Laboratories and vacuum-equipment builders need to isolate a chamber from its pump, often many times an hour, from a control panel. They need a pneumatic shut-off valve, sealed from the air by a bellows, with both ports on one line so that it drops into a straight pipe run. It must shut by itself if the air supply fails. The pipework carries it, and the installer must be able to aim the actuator at any angle round the line. Users may add magnetic switches later to signal open and shut, without opening the valve. The vacuum seals are to be renewed with the body left in the line, using hand tools and without danger from stored force.

We expect to sell 300 a year. The maker is a vacuum-hardware firm with machining, sheet-metal, welding, finishing, cleaning and leak-test departments, and has outside suppliers of castings, forgings, mouldings, springs, seals and coatings.

| Subject | Target or limit |
|---|---|
| Ports | CF25, ISO 3669: outside 54 mm, four 6.7 mm holes on 41.3 mm, copper gasket |
| Face to face | 120 mm at most |
| Height above the port line | 130 mm at most |
| Room past a flange face | nothing within 50 mm of the port line |
| Mass | 1.3 kg at most |
| Bore of tubes and seat | 20 mm at least |
| Conductance, molecular flow | 5 l/s at least |
| Working pressure | 1e-8 mbar to atmosphere |
| Difference across the shut valve | 1 bar, either way |
| Helium leakage, seat and body | 5e-9 mbar l/s at most |
| Bake | 120 °C, actuator fitted |
| Air supply | 0.45 to 0.55 MPa, G1/8 female port |
| Life between services | 400,000 cycles |

## Design

## What the seat and the air must do

Two cases size the valve. Shut, it must hold 1 bar from below with vacuum above. On a seal of 25.3 mm mean diameter that lifts the closing disc with 503 mm² × 0.1 MPa = 50 N. Opening, 0.45 MPa of air must beat the spring, the bellows and the seal drag over the whole stroke.

At 1e-8 mbar no greased or sliding seal may face the vacuum. Every sliding seal therefore sits on the air side of the bellows.

## Getting a poppet into a straight line

A sliding gate gives the straightest path, but its plate must travel more than the 20 mm bore, and a bellows would have to follow. A poppet needs far less. With a 22.2 mm bore, a quarter of the bore (5.6 mm) already opens a ring as large as the tube. I choose a 10 mm stroke.

Standing upright, the poppet and actuator measure 126 mm from seat to cylinder end. A 25.4 mm tube passing under the seat adds 12.7 mm, which makes 139 mm and breaks the 130 mm limit. Leaning the actuator at 45° brings the top to (145 + 21.25) × 0.707 = 118 mm.

The lean also simplifies the pipe. Gas turns 45° into the seat stub, leaves the barrel square to its axis and turns 45° back. Both elbows are mitres of 22.5°, so all four tube pieces come from one 25.4 × 1.6 mm tube with one mitre angle. Face to face is 114.8 mm.

## Flow past the open disc

The open gap under the 30 mm poppet is π × 22.2 × 10 = 697 mm². The ring round it, in a 38.4 mm barrel, is 451 mm². Both exceed the tube's 387 mm². The open poppet still stands across part of the side port, which I accept in return for a short barrel.

## Sealing the seat and the stem

The poppet carries a 23.52 × 1.78 mm FKM O-ring in a dovetail 1.4 mm deep. It is squeezed 21% when metal meets metal, and that contact is the closing stop. I estimate 100 N to squeeze the ring that far.

An edge-welded 316L bellows, 29 mm outside and 15 mm inside, joins the poppet to a fixed plate. It is 31.5 mm long shut and 21.5 mm open, about its free length of 28 mm, so it is stretched at one end of the travel and compressed at the other. Atmosphere inside it pushes the poppet down with 380 mm² × 0.1 MPa = 38 N.

The 17-4PH stem holds the poppet by a button in a T-slot with 0.1 to 0.2 mm of play. The disc can then lie flat on its seat, and the stem passes hardly any twist to the bellows.

## Spring against piston

Holding the seal against 1 bar from below takes 100 + 50 − 38 N, plus about 27 N for drag and the stretched bellows: 139 N. The spring gives 3.5 N/mm × 50 mm = 175 N shut and 210 N open. It is long and soft so that the force rises little over the stroke.

Full lift then takes 210 N of spring, about 44 N of bellows and an estimated 40 N of drag, higher than when shut because air presses on the seals: 294 N. At 0.45 MPa a 30.5 mm piston on the 10 mm stem would only balance that. I choose 33 mm, which has 777 mm² and gives 350 N. The piston stops on a step in the cylinder after 10 mm, so neither spring nor bellows is driven solid.

## A spring caged under its cylinder

The M4 × 30 screws hold 8 mm of thread in the body. Without a cage they would let go with 175 − 3.5 × 8 = 147 N still in the spring. So a brimmed cup under the cylinder's end hooks below a collar on the long piston nut. After the cylinder has risen 2 mm the cup meets the collar, and the cylinder comes off unloaded. Winding the nut off lets the spring out by a further 37 mm, to about 38 N. That last push must be held by hand as the nut leaves its thread.

## Aiming and sensing

Both bolt rings turn freely on welded inserts that carry the knife edges, so the actuator can be aimed round the line. Against a fixed flange, a bolt hole of the short port can come straight under the barrel. The tube there is long enough to leave its nut 10.6 mm; a tube 8 mm shorter would leave less than 3 mm, and a nut and washer need about 7 mm. Two ferrite half rings ride in the piston under its wear band. Two dovetailed slots in the cylinder take switches. The slot floors leave 1.1 mm of wall over the pressurised bore, where the hoop stress is 0.55 × 16.5 / 1.1 = 8 MPa.

## Materials and processes for 300 a year

At this volume no casting or forging die pays, so bar and tube are cut.

- **Body (304):** barrel, top ring, inserts and flanges are turned. The barrel's side collar is milled from the solid, to give the stub a flat butt weld. Joints are TIG welded without filler, the seat is ground afterwards, and the body is electropolished with the knife edges masked.
- **Bellows unit:** the diaphragms are stamped and welded at their edges. Poppet and plate (304) have thin lips for the bellows welds.
- **Actuator (6061):** bonnet, piston, cup and cylinder are turned; bonnet and cylinder are also milled, and the cylinder is honed and hard anodised. They hold about 95 cm³ of metal, so steel would add 0.5 kg and break the mass limit.
- **Guide and drive:** the stem is ground to run in a phosphor bronze bush. The spring is coiled and shot-peened, and the nut is brass.

Bought: six sizes of FKM O-ring, the magnets, PTFE wear band, serrated washer, spring pin and screws.

## Order of assembly

1. Weld each stub to its port tube, these elbows to the barrel, then the top ring. Slip on the flanges and weld their inserts. Grind the seat, polish, clean and leak test.
2. Slide the stem's button into the poppet and press in the keeper pin. Weld the bellows to poppet and plate.
3. Press the bush into the bonnet, add its rings and slide it over the stem.
4. Fit the piston, washer, spring and cup. Wind the nut down while a bar through the stem holds it.
5. Fit the vacuum rings, lower the unit into the body, add the cylinder and tighten the screws crosswise.

## Check against the brief

- **Ports:** met; 54 mm outside, four 6.7 mm holes on 41.3 mm.
- **Face to face:** met, 114.8 mm.
- **Height:** met, 118 mm.
- **Room past a face:** met. The cylinder overhangs the long port's face by 29 mm, but comes no nearer the port line than 58 mm.
- **Mass:** met, about 1.0 kg.
- **Bore:** met, 22.2 mm in tubes and seat.
- **Conductance:** to be tested. I estimate 6.7 l/s; the shaded side port is the doubt.
- **Working pressure and leakage:** to be tested by pump-down and helium.
- **1 bar either way:** to be tested. From below, about 136 N remains on a seal that needs about 100 N.
- **Bake:** to be tested. The rings are all FKM, and the bellows and its welds are stainless. The steel spring may lose force at up to 120 °C, and the seat can spare only 36 N: the wire grade and its loss must be worked out before release.
- **Air supply:** the G1/8 female port is met, in the bonnet. The force is to be tested, because drag is an estimate. At 0.45 MPa there is 350 N for 294 N at full lift, and about 265 N is needed to leave the seat. At 0.39 MPa only 9 N would be left.
- **Life:** to be tested. The bellows' fold count and the seal wear decide it; the count isn't set yet, and has to be calculated for 10 mm of stroke before any bellows is ordered.

Closing on air failure and the caged spring are built in. Renewing the vacuum seals in the line is met: with the air off and the line vented, a hex key frees the four screws, and the unit lifts out with its spring caged and both rings in reach. Switches can be slid into the slots from the cylinder's end without opening the valve; whether the magnets trip them at both ends of the stroke is to be tested. Aiming at any angle is met, against a fixed flange too: the tightest bolt hole, the long port's straight under the bonnet, has about 10 mm behind it for a nut and washer of about 7 mm.

Two compromises remain. Behind the short port's holes nearest the barrel there is only 10.6 mm with one straight under it, or about 15 mm with two straddling it; either way those bolts must enter from the mating side. So must a bolt of the long port straight under the bonnet, with about 10 mm behind its hole. The bonnet has only 0.85 mm of metal outside each screw hole, which keeps its diameter to 56.8 mm.

design.py (build123d, millimetres) builds the pieces and their assembly, and ends with product, the parts list, where each made piece names the folder of its shop programs. Its other words: bodies: what moves as one, the first standing still; joins: how the copies of a body hold; joints: a tree, each at 0 in the pose drawn; flexible: thin and springy; stops: copies that meet at the end of a range; springs: their two ends; order: each copy with the way it comes from, and how far; show: about six seconds of the product at work; stands: false if it is held, hung or bolted down; mounted: what a wall, door or bench holds; part_of: the larger machine; yearly: how many are made in a year; spec: the ratings, loads, sizes and flows of such a product.

FILE: design.py
"""Pneumatic bellows-sealed Y-valve with CF25 flanges: air opens it, a spring shuts it."""
from math import cos, pi, radians, sin, tan

from build123d import *


EDGE = 0.3  # broken edges
PLAY = 0.1  # on diameter, in spigots and weld sockets

# Rotatable CF25 flange, ISO 3669: it turns on a welded insert that has the knife edge
FLANGE_D, FLANGE_T = 54, 11.9
BOLT_CIRCLE, BOLT_HOLE, BOLTS, BOLT_START = 41.3, 6.7, 4, 45
GASKET_D, GASKET_FLOOR = 33, 1.2
KNIFE_D, KNIFE_UNDER, KNIFE_OUT, KNIFE_IN = 27.7, 0.65, 20, 70  # flanks in degrees from the face
LEAK_SLOT_W, LEAK_SLOT_DEEP = 1.5, 1.6
FLANGE_BORE, INSERT_Z = 26, 4.3  # the shoulder that draws the insert up
SET_BACK = 4.3  # from the face to the tube's end

# Body. A name that ends in _AT is a height along the leaning axis, from where it meets the port axis.
FACE_TO_FACE, SHORT_REACH, LEAN = 114.8, 26.3, 45  # the short reach leaves room for a nut and washer under the barrel
TUBE_D, TUBE_WALL = 25.4, 1.6
TUBE_BORE, MITRE = TUBE_D - 2 * TUBE_WALL, LEAN / 2
FLOOR_AT, SIDE_AT, RING_AT = 15.5, 34, 52
BARREL_D, COLLAR_REACH, COLLAR_R = 42.4, 24.5, 3
BARREL_BORE, FLOOR_T, STUB_SOCKET = 38.4, 3.5, 1
BONNET_D, RING_T, LINE_W, LINE_DEEP = 56.8, 9.5, 0.4, 0.25
RING_SOCKET = 5
BARREL_H = RING_AT + RING_SOCKET - FLOOR_AT
ELBOW_X = SIDE_AT / sin(radians(LEAN))
LONG_REACH = FACE_TO_FACE - SHORT_REACH - ELBOW_X
SHORT_TUBE_L, LONG_TUBE_L = SHORT_REACH - SET_BACK, LONG_REACH - SET_BACK
SEAT_STUB_L, SIDE_STUB_L = FLOOR_AT + STUB_SOCKET, SIDE_AT - COLLAR_REACH

# O-rings (bore, cord), all FKM for the bake, and their grooves
POPPET_RING = (23.52, 1.78)  # AS568-021 in 70 Shore: about 100 N squeezes it 21%, to the metal stop
DOVETAIL_MOUTH, DOVETAIL_ROOT, DOVETAIL_DEEP, DOVETAIL_HEEL, DOVETAIL_LIP_R = 1.4, 2.6, 1.4, 0.4, 0.15
BONNET_RING, SEAL_STEP_D, SEAL_STEP_DEEP = (38, 2), 43.2, 1.5
STEM_RING, GLAND_D, GLAND_Z, GLAND_W = (10, 2), 13.4, 13, 2.5
SPIGOT_RING, SPIGOT_GROOVE_D, SPIGOT_GROOVE_Z, SPIGOT_GROOVE_W = (30, 1.5), 30.6, 17, 2
PISTON_RING, PISTON_GROOVE_D, PISTON_GROOVE_Z, PISTON_GROOVE_W = (28, 2.5), 28.6, 8.2, 3.2
CENTRE_RING, CENTRE_GROOVE_D, CENTRE_GROOVE_UP, CENTRE_GROOVE_W = (5, 1.2), 5.1, 2.5, 1.6

# Bellows unit
STROKE = 10
POPPET_D, POPPET_T, BOSS_D, BOSS_TOP = 30, 6, 14, 20.5
TEE_Z, TEE_W, TEE_H, TEE_MOUTH = 13, 9, 3, 6
PIN_D, PIN_BORE, PIN_L = 2, 1.2, 10
PIN_Y, PIN_Z = (TEE_MOUTH + PIN_D) / 2, (TEE_Z + TEE_H + BOSS_TOP) / 2
GROOVE_VENT_D, GROOVE_VENT_Z = 0.8, 0.9
BELLOWS_D, BELLOWS_BORE, BELLOWS_FREE = 29, 15, 28
LIP_T, LIP_NECK_D, LIP_NECK_W = 0.8, 27, 1.2  # weld lips for the bellows
RECESS_D, RIM_T, PILOT_H, DISH_D, DISH_DEEP, PLATE_BORE = 44.8, 1.5, 3, 24, 5, 10.8
RIM_PROUD, PILOT_PLAY = 0.3, 0.4  # the bonnet bears on the plate's rim alone; the pilot clears the welded bore
STEM_D, STEM_PLAY, BUTTON_PLAY, NECK_TOP = 10, 0.08, 0.2, 9
JOURNAL_D, JOURNAL_L, JOURNAL_PLAY, WAIST_L, TOMMY_D = 7, 6.5, 0.04, 5, 3
THREAD_D, THREAD_PITCH, RELIEF_D, RELIEF_W, STEM_END = 6, 1, 4.6, 2, 46.5
LEAD_L, LEAD_W, MOUTH_LEAD_W = 1.5, 0.4, 0.5  # lead-ins for seals, on the stem and in the cylinder

# Actuator
BONNET_T, SCREW_CIRCLE, SCREWS, SCREW_HOLE = 15.2, 50.8, 4, 4.3
SCREW_D, SCREW_PITCH, SCREW_L, HEAD_D, HEAD_H, KEY_AF, KEY_DEEP = 4, 0.7, 30, 7, 4, 3, 2.2
CYLINDER_D, CYLINDER_H, FOOT_T, BREATHER_D = 42.5, 68, 6.5, 2.5
FOOT_AF = 42.8  # a little proud of the wall, so that the cutter clears it
EAR_W, EAR_TIP_R = 12, 1
EAR_ROOT_R = 2.5  # left by the cutter
SLOT_ANGLE, SLOT_FLOOR, SLOT_W, SLOT_FLANK = -45, 17.6, 7, 76  # dovetails for reed switches
BORE, SPIGOT_H, POCKET_D, POCKET_LEAD, END_T = 33, 5, 27, 0.8, 3
RUN_OUT_D, RUN_OUT_L = 33.3, 4  # for the hone, beyond the piston O-ring's travel
BUSH_D, BUSH_L, BUSH_SEAT, BUSH_TIGHT = 12, 15, 10.5, 0.05  # the bellows plate under it keeps it in
PORT_D, PORT_PITCH, PORT_THREAD, PORT_CORE, PORT_DEEP = 9.73, 0.907, 9, 8.8, 17  # G1/8 air port, ISO 16030
PORT_ANGLE, PORT_FLAT, FEED_D, FEED_R = 135, 1.2, 3, 12  # the fitting's ring seals on the flat
VENT_W, VENT_DEEP, VENT_FROM, BREATH_W = 2, 3, 9, 3  # vents the bellows
PISTON_D, PISTON_H, PISTON_GAP, CUP_D, CUP_DEEP = 32.4, 15.5, 2, 26, 7.5
BAND_W, BAND_T, BAND_Z, BAND_CUT = 5.6, 1.5, 1.2, 1.5  # keeps the piston off the bore and the magnets in
MAGNET_D, MAGNET_BORE, MAGNET_T, MAGNET_CUT = 29.5, 21, 3, 0.2
SPRING_D, SPRING_WIRE, SPRING_COILS, SPRING_FREE = 25, 2.5, 10, 98.5  # 175 N shut, 210 N open

# Spring cage: when the cylinder has risen by CAGE_GAP on its screws, the guide meets the nut's collar and holds the spring
CAGE_GAP = 2
GUIDE_D, GUIDE_BORE, GUIDE_H, GUIDE_HOLE, GUIDE_FLOOR, BRIM_D, BRIM_T = 18, 15.5, 21, 11, 2, 26.6, 1.5
NUT_D, NUT_BORE, NUT_THREAD, NUT_COLLAR_D, NUT_COLLAR_T, NUT_AF, NUT_HEX_H = 10, 6.5, 12, 13, 1.5, 10, 4
WASHER_D, WASHER_BORE, WASHER_T = 10, 6.4, 0.7

# The stack, with the valve shut
SEAT_AT = FLOOR_AT + FLOOR_T
BELLOWS_AT, STEM_AT = SEAT_AT + POPPET_T, SEAT_AT + TEE_Z
PLATE_AT = RING_AT + RING_T
BONNET_AT, RECESS_DEEP = PLATE_AT + RIM_PROUD, RIM_T - RIM_PROUD
BUSH_AT = PLATE_AT + RIM_T + BUSH_SEAT - BUSH_L
CYLINDER_AT = BONNET_AT + BONNET_T
PISTON_AT = CYLINDER_AT + SPIGOT_H + PISTON_GAP
SPRING_AT = PISTON_AT + PISTON_H - CUP_DEEP
PLATE_DROP = PILOT_H + LIP_NECK_W + LIP_T
BELLOWS_L = PLATE_AT - PLATE_DROP - BELLOWS_AT
SHOULDER = PISTON_AT - STEM_AT
BORE_DEEP = SPIGOT_H + PISTON_GAP + PISTON_H + STROKE
POCKET_DEEP = CYLINDER_H - END_T
SPRING_L = CYLINDER_AT + POCKET_DEEP - BRIM_T - SPRING_AT
GUIDE_AT, NUT_AT = CYLINDER_AT + POCKET_DEEP - GUIDE_H, SPRING_AT + WASHER_T
NUT_SHANK = GUIDE_AT + GUIDE_FLOOR + CAGE_GAP - NUT_AT
NUT_L = NUT_SHANK + NUT_COLLAR_T + NUT_HEX_H
BAND_GROOVE_D, MAGNET_Z = BORE - PLAY - 2 * BAND_T, BAND_Z + (BAND_W - MAGNET_T) / 2
COLLAR = Plane.YZ.shift_origin((0, 0, SIDE_AT - FLOOR_AT))
PORT_X, PORT_Z = BONNET_D / 2 - PORT_FLAT, BONNET_T / 2
PORT = Location((PORT_X, 0, PORT_Z), (0, 90, 0))

# Sections: the knife edge (radius, z), and half the poppet's dovetail groove (from the sealing line, z)
KNIFE_Z, FLOOR_Z, INSERT_D = FLANGE_T - KNIFE_UNDER, FLANGE_T - GASKET_FLOOR, GASKET_D - PLAY
KNIFE = [
    (KNIFE_D / 2 - (KNIFE_Z - FLOOR_Z) / tan(radians(KNIFE_IN)), FLOOR_Z), (KNIFE_D / 2, KNIFE_Z),
    (INSERT_D / 2, KNIFE_Z - (INSERT_D - KNIFE_D) / 2 * tan(radians(KNIFE_OUT)))]
SEAL_R = sum(POPPET_RING) / 2
DOVETAIL = [
    (0, -DOVETAIL_DEEP), (DOVETAIL_ROOT / 2, 0), (DOVETAIL_MOUTH / 2, 0),
    (DOVETAIL_ROOT / 2, DOVETAIL_DEEP - DOVETAIL_HEEL), (DOVETAIL_ROOT / 2, DOVETAIL_DEEP), (0, DOVETAIL_DEEP)]

CUT = Mode.SUBTRACT
STANDING = (Align.CENTER, Align.CENTER, Align.MIN)


def disc(d, z, height, mode=Mode.ADD):
    """A round boss or bore on the piece's axis, from z upward."""
    with Locations((0, 0, z)):
        Cylinder(d / 2, height, align=STANDING, mode=mode)


def ring(outer, inner, z, height, mode=Mode.ADD):
    """A sleeve or groove on the piece's axis, from z upward."""
    with BuildSketch(Plane.XY.offset(z), mode=Mode.PRIVATE) as section:
        Circle(outer / 2)
        Circle(inner / 2, mode=CUT)
    extrude(section.sketch, height, mode=mode)


def rims(piece, *places):
    """The round edges about the piece's axis at each (diameter, z)."""
    return [e for e in piece.edges().filter_by(GeomType.CIRCLE) for d, z in places
            if abs(2 * e.radius - d) < 1e-3 and (e.arc_center - Vector(0, 0, z)).length < 1e-3]


def mitred_tube(length):
    """Square at z = 0; the mitre crosses the axis at length and is longest at +x."""
    with BuildPart() as tube:
        ring(TUBE_D, TUBE_BORE, 0, length + TUBE_D)
        split(bisect_by=Plane(Location((0, 0, length), (0, -MITRE, 0))), keep=Keep.BOTTOM)
    return tube.part


def make_short_tube():
    return mitred_tube(SHORT_TUBE_L)


def make_long_tube():
    return mitred_tube(LONG_TUBE_L)


def make_seat_stub():
    return mitred_tube(SEAT_STUB_L)


def make_side_stub():
    return mitred_tube(SIDE_STUB_L)


def make_flange():
    with BuildPart() as flange:
        ring(FLANGE_D, FLANGE_BORE, 0, FLANGE_T)
        chamfer(rims(flange, (FLANGE_D, 0), (FLANGE_D, FLANGE_T)), EDGE)
        disc(GASKET_D, INSERT_Z, FLANGE_T, CUT)  # centres insert and gasket
        with PolarLocations(BOLT_CIRCLE / 2, BOLTS, BOLT_START):
            Hole(BOLT_HOLE / 2)
        with BuildSketch(Plane.XY.offset(FLANGE_T)):  # leak-test slots
            with PolarLocations((GASKET_D + FLANGE_D) / 4, 2, 90):
                SlotCenterToCenter((FLANGE_D - GASKET_D) / 2, LEAK_SLOT_W)
        extrude(amount=-LEAK_SLOT_DEEP, mode=CUT)
    return flange.part


def make_flange_insert():
    with BuildPart() as insert:
        with BuildSketch(Plane.XZ):
            Polygon((TUBE_BORE / 2, INSERT_Z), (TUBE_BORE / 2, FLOOR_Z), *KNIFE, (INSERT_D / 2, INSERT_Z), align=None)
        revolve(axis=Axis.Z)
        disc(TUBE_D + PLAY, 0, FLANGE_T - SET_BACK, CUT)
        chamfer(rims(insert, (INSERT_D, INSERT_Z)), EDGE)
    return insert.part


def make_barrel():
    with BuildPart() as barrel:
        Cylinder(BARREL_D / 2, BARREL_H, rotation=(0, 0, 180), align=STANDING)
        with Locations(COLLAR):  # one with the wall, so that the side stub has a flat butt weld
            Cylinder(TUBE_D / 2, COLLAR_REACH, align=STANDING)
        fillet(barrel.edges().filter_by(GeomType.BSPLINE), COLLAR_R)
        disc(BARREL_BORE, FLOOR_T, BARREL_H, CUT)  # its floor is the seat
        with Locations(COLLAR):
            Cylinder(TUBE_BORE / 2, COLLAR_REACH, align=STANDING, mode=CUT)
        disc(TUBE_BORE, 0, FLOOR_T, CUT)
        disc(TUBE_D + PLAY, 0, STUB_SOCKET, CUT)
        chamfer(rims(barrel, (BARREL_D, 0), (TUBE_BORE, FLOOR_T)), EDGE)
    return barrel.part


def make_top_ring():
    with BuildPart() as top:
        ring(BONNET_D, BARREL_BORE, 0, RING_T)
        chamfer(rims(top, (BONNET_D, 0), (BONNET_D, RING_T)), EDGE)
        disc(BARREL_D + PLAY, 0, RING_SOCKET, CUT)
        disc(SEAL_STEP_D, RING_T - SEAL_STEP_DEEP, SEAL_STEP_DEEP, CUT)
        ring(BONNET_D, BONNET_D - 2 * LINE_DEEP, (RING_T - LINE_W) / 2, LINE_W, CUT)  # fine line round the rim
        with PolarLocations(SCREW_CIRCLE / 2, SCREWS):
            Hole(SCREW_D / 2)
    return top.part


def make_poppet():
    neck = POPPET_T - LIP_T - LIP_NECK_W
    with BuildPart() as poppet:
        disc(POPPET_D, 0, neck)
        disc(LIP_NECK_D, neck, LIP_NECK_W)
        disc(BELLOWS_D, POPPET_T - LIP_T, LIP_T)
        disc(BOSS_D, 0, BOSS_TOP)
        chamfer(rims(poppet, (POPPET_D, 0), (BOSS_D, BOSS_TOP)), EDGE)
        with BuildSketch(Plane.XZ.shift_origin((SEAL_R, 0, 0))) as groove:
            Polygon(*DOVETAIL, align=None)
            mirror(about=Plane.YZ)
            fillet(groove.vertices().sort_by_distance((0, 0, 0))[:2], DOVETAIL_LIP_R)
        revolve(axis=Axis.Z, mode=CUT)
        for width, height in ((TEE_W, TEE_H), (TEE_MOUTH, BOSS_TOP - TEE_Z)):  # T-slot for the stem's button
            with BuildSketch(Plane.XY.offset(TEE_Z)):
                SlotCenterPoint((0, BOSS_D), (0, 0), width)
            extrude(amount=height, mode=CUT)
        with Locations(Plane.YZ.shift_origin((0, PIN_Y, PIN_Z))):  # a pin shuts the slot and keeps the poppet over its seat
            Hole(PIN_D / 2)
        with BuildSketch(Plane.YZ.offset(SEAL_R + DOVETAIL_MOUTH / 2)):  # vents the groove, clear of its floor
            with Locations((0, GROOVE_VENT_Z)):
                Circle(GROOVE_VENT_D / 2)
        extrude(amount=POPPET_D, mode=CUT)
    return poppet.part


def make_bellows():
    with BuildPart() as bellows:  # a stack of welded diaphragms, drawn as its envelope
        ring(BELLOWS_D, BELLOWS_BORE, 0, BELLOWS_L)
    return bellows.part


def make_bellows_plate():
    with BuildPart() as plate:
        disc(RECESS_D - PLAY, 0, RIM_T)
        disc(BARREL_BORE - PILOT_PLAY, -PILOT_H, PILOT_H)
        disc(LIP_NECK_D, -PLATE_DROP, PLATE_DROP)
        disc(BELLOWS_D, -PLATE_DROP, LIP_T)
        disc(DISH_D, RIM_T - DISH_DEEP, DISH_DEEP, CUT)
        Hole(PLATE_BORE / 2)
        with BuildSketch():  # the bellows breathes past the end of the bush
            SlotCenterToCenter(BUSH_D, BREATH_W)
        extrude(amount=-PLATE_DROP, mode=CUT)
        chamfer(rims(plate, (RECESS_D - PLAY, RIM_T), (BARREL_BORE - PILOT_PLAY, -PILOT_H)), EDGE)
    return plate.part


def make_stem():
    button, shank, journal = TEE_W - BUTTON_PLAY, STEM_D - STEM_PLAY, JOURNAL_D - JOURNAL_PLAY
    waist = SHOULDER - WAIST_L
    with BuildPart() as stem:
        disc(button, 0, TEE_H - BUTTON_PLAY / 2)
        disc(TEE_MOUTH - BUTTON_PLAY, 0, NECK_TOP)
        disc(shank, NECK_TOP, waist - LEAD_L - NECK_TOP)
        with Locations((0, 0, waist - LEAD_L)):
            Cone(shank / 2, shank / 2 - LEAD_W, LEAD_L, align=STANDING)
        disc(shank - 2 * LEAD_W, waist, WAIST_L)  # lets the cross hole pass the stem O-ring
        disc(journal, SHOULDER, JOURNAL_L)
        disc(THREAD_D, SHOULDER, STEM_END)
        ring(STEM_D, CENTRE_GROOVE_D, SHOULDER + CENTRE_GROOVE_UP, CENTRE_GROOVE_W, CUT)
        ring(STEM_D, RELIEF_D, SHOULDER + JOURNAL_L, RELIEF_W, CUT)
        chamfer(rims(stem, (button, 0), (journal, SHOULDER + JOURNAL_L)), EDGE)
        chamfer(rims(stem, (THREAD_D, SHOULDER + STEM_END)), (THREAD_D - RELIEF_D) / 2)
        with Locations(Plane.YZ.shift_origin((0, 0, waist + WAIST_L / 2))):  # a tommy bar holds it while the nut is wound on, to 3 N m
            Hole(TOMMY_D / 2)
    return stem.part


def make_bonnet():
    top = BONNET_T + SPIGOT_H
    with BuildPart() as bonnet:
        disc(BONNET_D, 0, BONNET_T)
        disc(BORE - PLAY, BONNET_T, SPIGOT_H)
        ring(BORE, SPIGOT_GROOVE_D, SPIGOT_GROOVE_Z, SPIGOT_GROOVE_W, CUT)
        disc(RECESS_D, 0, RECESS_DEEP, CUT)
        disc(BUSH_D, RECESS_DEEP, BUSH_SEAT, CUT)
        Hole(STEM_D / 2 + PLAY)
        disc(GLAND_D, GLAND_Z, GLAND_W, CUT)
        chamfer(rims(bonnet, (BONNET_D, 0), (BONNET_D, BONNET_T), (BORE - PLAY, top), (BUSH_D, RECESS_DEEP)), EDGE)
        with PolarLocations(SCREW_CIRCLE / 2, SCREWS, -PORT_ANGLE):
            Hole(SCREW_HOLE / 2)
        split(bisect_by=Plane(PORT), keep=Keep.BOTTOM)
        with Locations(PORT):
            Hole(PORT_D / 2, PORT_THREAD)
            Hole(PORT_CORE / 2, PORT_DEEP)
        with Locations((FEED_R, 0, top)):  # from the port to the room under the piston
            Hole(FEED_D / 2, top - PORT_Z)
        with BuildSketch():
            SlotCenterPoint((0, -BONNET_D / 2), (0, -VENT_FROM), VENT_W)
        extrude(amount=VENT_DEEP, mode=CUT)
    return bonnet.part


def make_guide_bush():
    outer = BUSH_D + BUSH_TIGHT
    with BuildPart() as bush:
        ring(outer, STEM_D, 0, BUSH_L)
        chamfer(rims(bush, (outer, 0), (outer, BUSH_L)), EDGE)
    return bush.part


def make_piston():
    with BuildPart() as piston:
        ring(PISTON_D, JOURNAL_D, 0, PISTON_H)
        disc(CUP_D, PISTON_H - CUP_DEEP, CUP_DEEP, CUT)  # seats the spring
        ring(BORE, PISTON_GROOVE_D, PISTON_GROOVE_Z, PISTON_GROOVE_W, CUT)
        ring(BORE, BAND_GROOVE_D, BAND_Z, BAND_W + 2 * PLAY, CUT)
        ring(BORE, MAGNET_BORE - 2 * PLAY, MAGNET_Z, MAGNET_T + PLAY, CUT)
        chamfer(rims(piston, (PISTON_D, 0), (PISTON_D, PISTON_H), (JOURNAL_D, 0)), EDGE)
    return piston.part


def foot_outline():
    """A square round the cylinder, with an ear for a screw at each corner."""
    with BuildSketch() as foot:
        Rectangle(FOOT_AF, FOOT_AF)
        with PolarLocations(SCREW_CIRCLE / 2, SCREWS, -SLOT_ANGLE):
            Rectangle(EAR_W, EAR_W)
        Circle(BONNET_D / 2, mode=Mode.INTERSECT)
        fillet(foot.vertices().sort_by_distance((0, 0, 0))[:2 * SCREWS], EAR_ROOT_R)
        fillet(foot.vertices().sort_by_distance((0, 0, 0))[-2 * SCREWS:], EAR_TIP_R)
    return foot.sketch


def make_cylinder():
    with BuildPart() as cylinder:
        extrude(foot_outline(), FOOT_T)
        disc(CYLINDER_D, 0, CYLINDER_H)
        disc(BORE, 0, BORE_DEEP, CUT)  # its step is the opening stop
        Cone(BORE / 2 + MOUTH_LEAD_W, BORE / 2, LEAD_L, align=STANDING, mode=CUT)
        disc(RUN_OUT_D, BORE_DEEP - RUN_OUT_L, RUN_OUT_L, CUT)
        disc(POCKET_D, 0, POCKET_DEEP, CUT)
        chamfer(rims(cylinder, (POCKET_D, BORE_DEEP)), POCKET_LEAD)
        Hole(BREATHER_D / 2)
        with PolarLocations(SCREW_CIRCLE / 2, SCREWS, -SLOT_ANGLE):
            Hole(SCREW_HOLE / 2)
        with BuildSketch():
            with PolarLocations(SLOT_FLOOR, 2):
                Trapezoid(SLOT_W, FOOT_AF / 2 - SLOT_FLOOR, SLOT_FLANK, rotation=-90, align=(Align.CENTER, Align.MIN))
        extrude(amount=CYLINDER_H, mode=CUT)
    return cylinder.part


def make_spring():
    with BuildPart() as spring:
        ring(SPRING_D, SPRING_D - 2 * SPRING_WIRE, 0, SPRING_L)
    return spring.part


def make_spring_guide():
    with BuildPart() as guide:
        ring(GUIDE_D, GUIDE_HOLE, 0, GUIDE_H)
        disc(BRIM_D, GUIDE_H - BRIM_T, BRIM_T)
        disc(GUIDE_BORE, GUIDE_FLOOR, GUIDE_H, CUT)  # room for a socket on the nut
        chamfer(rims(guide, (GUIDE_D, 0), (BRIM_D, GUIDE_H)), EDGE)
    return guide.part


def make_magnet():
    with BuildPart() as magnet:
        ring(MAGNET_D, MAGNET_BORE, 0, MAGNET_T)
        split(bisect_by=Plane.YZ.offset(MAGNET_CUT / 2))
    return magnet.part


def make_wear_band():
    with BuildPart() as band:
        ring(BAND_GROOVE_D + 2 * BAND_T, BAND_GROOVE_D, 0, BAND_W)
        Box(BAND_CUT, BORE, BAND_W, align=(Align.CENTER, Align.MIN, Align.MIN), mode=CUT)
    return band.part


def make_lock_washer():
    with BuildPart() as washer:  # pressed flat, without its serrations
        ring(WASHER_D, WASHER_BORE, 0, WASHER_T)
    return washer.part


def make_o_ring(bore, cord):
    with BuildPart() as seal:
        Torus((bore + cord) / 2, cord / 2)
    return seal.part


def make_keeper_pin():
    with BuildPart() as pin:  # without its slit
        ring(PIN_D, PIN_BORE, -PIN_L / 2, PIN_L)
    return pin.part


def make_screw():
    with BuildPart() as screw:
        disc(HEAD_D, 0, HEAD_H)
        disc(SCREW_D, -SCREW_L, SCREW_L)
        fillet(rims(screw, (HEAD_D, HEAD_H)), 2 * EDGE)
        chamfer(rims(screw, (SCREW_D, -SCREW_L)), EDGE)
        with BuildSketch(Plane.XY.offset(HEAD_H)):
            RegularPolygon(KEY_AF / 2, 6, major_radius=False)
        extrude(amount=-KEY_DEEP, mode=CUT)
    return screw.part


def make_piston_nut():
    with BuildPart() as nut:  # a sleeve: a push of 40 N starts it on the stem, and it winds the spring down
        disc(NUT_D, 0, NUT_SHANK)
        disc(NUT_COLLAR_D, NUT_SHANK, NUT_COLLAR_T)
        with BuildSketch(Plane.XY.offset(NUT_L)):
            RegularPolygon(NUT_AF / 2, 6, major_radius=False)
        extrude(amount=-NUT_HEX_H)
        Hole(THREAD_D / 2)
        disc(NUT_BORE, NUT_THREAD, NUT_L, CUT)
        chamfer(rims(nut, (NUT_D, 0)), EDGE)
    return nut.part


def on_ports(x, tilt=0, turn=0):
    """A place on the port axis, with the piece's z tilted toward +x and the piece turned about it."""
    return Location((x, 0, FLANGE_D / 2), (0, tilt, turn))


def at(height):
    """A place on the leaning axis."""
    return on_ports(0, LEAN) * Pos(Z=height)


LEFT_FACE, RIGHT_FACE = -SHORT_REACH, FACE_TO_FACE - SHORT_REACH
FLANGES = [on_ports(LEFT_FACE + FLANGE_T, -90), on_ports(RIGHT_FACE - FLANGE_T, 90)]
FLANGE_SLIDE = RIGHT_FACE - FLANGE_T + EDGE - FLANGE_D / 2 * tan(radians(LEAN)) - BONNET_D / 2 / cos(radians(LEAN))  # free on the long tube until bolted
SHORT_SLIDE = FLANGE_BORE / 2 * tan(radians(LEAN)) - TUBE_D / 2 / cos(radians(LEAN)) - LEFT_FACE - FLANGE_T  # and on the short tube, as far as the elbow

if __name__ == "__main__":
    flange, insert, magnet, screw = make_flange(), make_flange_insert(), make_magnet(), make_screw()
    assembly = Compound(children=[
        at(FLOOR_AT) * make_barrel(),  # Barrel-1
        at(SEAT_STUB_L) * Rot(X=180) * make_seat_stub(),  # Seat stub-1
        at(SIDE_AT) * Location((COLLAR_REACH, 0, 0), (0, 90, 0)) * make_side_stub(),  # Side stub-1
        on_ports(LEFT_FACE + SET_BACK, 90) * make_short_tube(),  # Short tube-1
        on_ports(RIGHT_FACE - SET_BACK, -90, 180) * make_long_tube(),  # Long tube-1
        *[place * insert for place in FLANGES],  # Flange insert
        *[place * flange for place in FLANGES],  # Flange
        at(RING_AT) * make_top_ring(),  # Top ring-1
        at(SEAT_AT) * make_poppet(),  # Poppet-1
        at(SEAT_AT + DOVETAIL_DEEP / 2) * make_o_ring(*POPPET_RING),  # Poppet O-ring-1
        at(BELLOWS_AT) * make_bellows(),  # Bellows-1
        at(PLATE_AT) * make_bellows_plate(),  # Bellows plate-1
        at(PLATE_AT - SEAL_STEP_DEEP / 2) * make_o_ring(*BONNET_RING),  # Bonnet O-ring-1
        at(STEM_AT) * make_stem(),  # Stem-1
        at(SEAT_AT + PIN_Z) * Location((0, PIN_Y, 0), (0, 90, 0)) * make_keeper_pin(),  # Keeper pin-1
        at(BONNET_AT) * Rot(Z=PORT_ANGLE) * make_bonnet(),  # Bonnet-1
        at(BUSH_AT) * make_guide_bush(),  # Guide bush-1
        at(BONNET_AT + GLAND_Z + GLAND_W / 2) * make_o_ring(*STEM_RING),  # Stem O-ring-1
        at(BONNET_AT + SPIGOT_GROOVE_Z + SPIGOT_GROOVE_W / 2) * make_o_ring(*SPIGOT_RING),  # Cylinder O-ring-1
        at(PISTON_AT) * make_piston(),  # Piston-1
        at(PISTON_AT + PISTON_GROOVE_Z + PISTON_GROOVE_W / 2) * make_o_ring(*PISTON_RING),  # Piston O-ring-1
        at(PISTON_AT + CENTRE_GROOVE_UP + CENTRE_GROOVE_W / 2) * make_o_ring(*CENTRE_RING),  # Centre O-ring-1
        *[at(PISTON_AT + MAGNET_Z) * Rot(Z=turn) * magnet for turn in (0, 180)],  # Magnet
        at(PISTON_AT + BAND_Z) * make_wear_band(),  # Wear band-1
        at(SPRING_AT) * make_lock_washer(),  # Lock washer-1
        at(NUT_AT) * make_piston_nut(),  # Piston nut-1
        at(SPRING_AT) * make_spring(),  # Spring-1
        at(GUIDE_AT) * make_spring_guide(),  # Spring guide-1
        at(CYLINDER_AT) * Rot(Z=SLOT_ANGLE) * make_cylinder(),  # Cylinder-1
        *[at(CYLINDER_AT + FOOT_T) * place * screw for place in PolarLocations(SCREW_CIRCLE / 2, SCREWS)],  # Screw
    ])

STAINLESS, ALUMINIUM, BRONZE, BRASS = "stainless steel 304", "aluminium 6061-T6", "phosphor bronze", "brass C360"
BELLOWS_STEEL, STEM_STEEL, SPRING_STEEL = "stainless steel 316L", "stainless steel 17-4PH", "spring steel"
AIR_BAR, SEAT_BAR = (3.9, 6.4), 1.2  # supply, and the largest difference across the seat
AIR_FORCE = round(AIR_BAR[0] / 10 * pi / 4 * (BORE ** 2 - STEM_D ** 2))
UP = Vector(sin(radians(LEAN)), 0, cos(radians(LEAN)))
SIDEWAYS = Vector(UP.Z, 0, -UP.X)


def made(folder, material=STAINLESS, finish="stainless steel", **more):
    return {"folder": folder, "material": material, "finish": finish, **more}


def o_ring(size):
    return {"bought": "ORING {}x{}".format(*size), "material": "rubber FKM", "finish": "black rubber"}


def thread(male, d, pitch, place, length):
    return {"male": male, "d": d, "pitch": pitch, "from": place.position, "to": (place * Pos(Z=length)).position}


def put(copy, way=UP, travel=40):
    return {"put": [copy], "from": way, "travel": travel}


WELDS = [  # TIG without filler, from inside or with full penetration
    ("Seat stub-1", "Short tube-1"), ("Side stub-1", "Long tube-1"), ("Barrel-1", "Seat stub-1"), ("Barrel-1", "Side stub-1"),
    ("Barrel-1", "Top ring-1"), ("Short tube-1", "Flange insert-1"), ("Long tube-1", "Flange insert-2"),
    ("Bellows-1", "Bellows plate-1")]
IN_VACUUM = sorted({copy for pair in WELDS for copy in pair}) + ["Poppet-1", "Poppet O-ring-1", "Bonnet O-ring-1"]

product = {
    "name": "Pneumatic bellows-sealed Y-valve, CF25",
    "yearly": 300,
    "pieces": {
        "Barrel": made("barrel"),
        "Seat stub": made("seat_stub"),
        "Side stub": made("side_stub"),
        "Short tube": made("short_tube"),
        "Long tube": made("long_tube"),
        "Flange": made("flange"),
        "Flange insert": made("flange_insert"),
        "Top ring": made("top_ring", threads=[
            thread(False, SCREW_D, SCREW_PITCH, place, RING_T) for place in PolarLocations(SCREW_CIRCLE / 2, SCREWS)]),
        "Poppet": made("poppet"),
        "Bellows": made("bellows", BELLOWS_STEEL),
        "Bellows plate": made("bellows_plate"),
        "Stem": made("stem", STEM_STEEL, threads=[  # bar as sold, aged to H1150
            thread(True, THREAD_D, THREAD_PITCH, Pos(Z=SHOULDER + STEM_END), JOURNAL_L + RELIEF_W - STEM_END)]),
        "Bonnet": made("bonnet", ALUMINIUM, "black anodised", threads=[
            thread(False, PORT_D, PORT_PITCH, PORT, -PORT_THREAD)]),
        "Guide bush": made("guide_bush", BRONZE, "bronze"),
        "Piston": made("piston", ALUMINIUM, "aluminium"),
        "Spring": made("spring", SPRING_STEEL, "phosphated steel"),
        "Spring guide": made("spring_guide", ALUMINIUM, "anodised aluminium"),
        "Piston nut": made("piston_nut", BRASS, "brass", threads=[thread(False, THREAD_D, THREAD_PITCH, Pos(), NUT_THREAD)]),
        "Cylinder": made("cylinder", ALUMINIUM, "anodised aluminium"),
        "Poppet O-ring": o_ring(POPPET_RING),
        "Bonnet O-ring": o_ring(BONNET_RING),
        "Stem O-ring": o_ring(STEM_RING),
        "Cylinder O-ring": o_ring(SPIGOT_RING),
        "Piston O-ring": o_ring(PISTON_RING),
        "Centre O-ring": o_ring(CENTRE_RING),
        "Magnet": {"bought": f"sintered ferrite piston magnet, half ring {MAGNET_D} x {MAGNET_BORE} x {MAGNET_T}, 250 C",
                   "material": "ferrite", "finish": "dark grey plastic", "grams": 2.5},
        "Wear band": {"bought": f"filled PTFE guide strip {BAND_W} x {BAND_T} for bore {BORE}",
                      "material": "PTFE", "finish": "brown plastic", "flexible": True},
        "Lock washer": {"bought": f"serrated conical safety washer {WASHER_BORE} x {WASHER_D} x {WASHER_T}",
                        "material": SPRING_STEEL, "finish": "blackened steel"},
        "Keeper pin": {"bought": f"spring pin {PIN_D} x {PIN_L}, ISO 8752", "material": "stainless spring steel 301", "finish": "stainless steel"},
        "Screw": {"bought": f"ISO4762 M{SCREW_D}x{SCREW_L}", "material": STAINLESS, "finish": "stainless steel"},
    },
    "bodies": {
        "body": ["Barrel-1"],
        "stem": ["Stem-1", "Poppet-1", "Keeper pin-1", "Poppet O-ring-1",
                 "Piston-1", "Piston O-ring-1", "Centre O-ring-1", "Magnet-1", "Magnet-2", "Wear band-1", "Lock washer-1", "Piston nut-1"],
        "flange 1": ["Flange-1"],
        "flange 2": ["Flange-2"],
    },
    "joins": [*[[a, b, "weld"] for a, b in WELDS], ["Guide bush-1", "Bonnet-1", "press"], ["Keeper pin-1", "Poppet-1", "press"]],
    "joints": [{"name": "lift", "type": "slide", "on": "body", "moves": "stem", "at": at(BUSH_AT + BUSH_L / 2).position,
                "axis": UP, "range": [0, STROKE]},
               {"name": "flange 1", "type": "turn-slide", "on": "body", "moves": "flange 1", "at": FLANGES[0].position,
                "axis": [1, 0, 0], "range": {"slide": [0, SHORT_SLIDE]}},
               {"name": "flange 2", "type": "turn-slide", "on": "body", "moves": "flange 2", "at": FLANGES[1].position,
                "axis": [-1, 0, 0], "range": {"slide": [0, FLANGE_SLIDE]}}],
    "stops": [{"joint": "lift", "at": 0, "between": ["Poppet-1", "Barrel-1"]},
              {"joint": "lift", "at": STROKE, "between": ["Piston-1", "Cylinder-1"]},
              {"joint": "flange 1.slide", "at": SHORT_SLIDE, "between": ["Flange-1", "Seat stub-1"]},
              {"joint": "flange 2.slide", "at": FLANGE_SLIDE, "between": ["Flange-2", "Bonnet-1"]}],
    "springs": [{"copy": "Spring-1", "from": ["stem", at(SPRING_AT).position], "to": ["body", at(SPRING_AT + SPRING_L).position]},
                {"copy": "Bellows-1", "from": ["stem", at(BELLOWS_AT).position], "to": ["body", at(BELLOWS_AT + BELLOWS_L).position]}],
    "order": [
        {"put": ["Barrel-1"]},
        {"group": "seat elbow", "steps": [{"put": ["Seat stub-1"]}, put("Short tube-1", [-1, 0, 0])]},
        put("@seat elbow", -UP),
        {"group": "side elbow", "steps": [{"put": ["Side stub-1"]}, put("Long tube-1", [1, 0, 0])]},
        put("@side elbow", SIDEWAYS),
        put("Top ring-1"),
        put("Flange-1", [-1, 0, 0]),
        put("Flange insert-1", [-1, 0, 0]),
        put("Flange-2", [1, 0, 0]),
        put("Flange insert-2", [1, 0, 0]),
        put("Bonnet O-ring-1"),
        {"group": "insert", "steps": [
            {"put": ["Poppet-1"]},
            put("Stem-1", [0, 1, 0]),
            put("Keeper pin-1", SIDEWAYS),
            put("Bellows-1", travel=110),
            put("Bellows plate-1", travel=80),
            {"group": "bonnet", "steps": [{"put": ["Bonnet-1"]}, put("Guide bush-1", -UP), put("Stem O-ring-1"), put("Cylinder O-ring-1")]},
            put("@bonnet", travel=80),  # bush and stem O-ring with PFPE grease
            put("Centre O-ring-1", travel=50),
            {"group": "piston", "steps": [
                {"put": ["Piston-1"]}, put("Magnet-1", SIDEWAYS), put("Magnet-2", -SIDEWAYS), put("Wear band-1", -UP), put("Piston O-ring-1")]},
            put("@piston", travel=50),
            put("Lock washer-1"),
            put("Spring-1"),
            put("Spring guide-1"),
            put("Piston nut-1", travel=60),
            put("Poppet O-ring-1", -UP),
        ]},
        put("@insert", travel=60),
        put("Cylinder-1", travel=80),  # bore with PFPE grease; the screws are 6 deep before they take the spring
        {"put": [f"Screw-{n + 1}" for n in range(SCREWS)], "from": UP, "travel": 100},
    ],
    "show": [{"move": {"lift": lift}, "seconds": 1.5} for lift in (STROKE, 0, STROKE, 0)],
    "stands": False,
    "mounted": ["Flange insert-1", "Flange insert-2"],
    "part_of": "vacuum system",
    "spec": {
        "mates": [["Flange-1", "CF25 flange", on_ports(LEFT_FACE).position, [-1, 0, 0]],
                  ["Flange-2", "CF25 flange", on_ports(RIGHT_FACE).position, [1, 0, 0]],
                  ["Bonnet-1", "G1/8"]],
        "vacuum": IN_VACUUM, "wetted": IN_VACUUM, "mbar": 1e-9, "bar": SEAT_BAR, "grams": 1000,
        "bake_c": 150,  # the actuator then reaches about 140
        "flows": [{"of": "vacuum", "bar": SEAT_BAR, "in": on_ports(LEFT_FACE + SET_BACK).position, "out": on_ports(RIGHT_FACE - SET_BACK).position,
                   "open": {"lift": STROKE}, "shut": {"lift": 0}, "bore": 22}],  # of tubes and seat; the open poppet still shades part of the side port
        "loads": [{"in": "Cylinder-1", "bar": AIR_BAR[1]}, {"in": "Barrel-1", "bar": SEAT_BAR}],
        "work": [{"drive": "lift", "by": "fluid", "out": "lift", "travel": STROKE, "rated": AIR_FORCE}],
    },
}
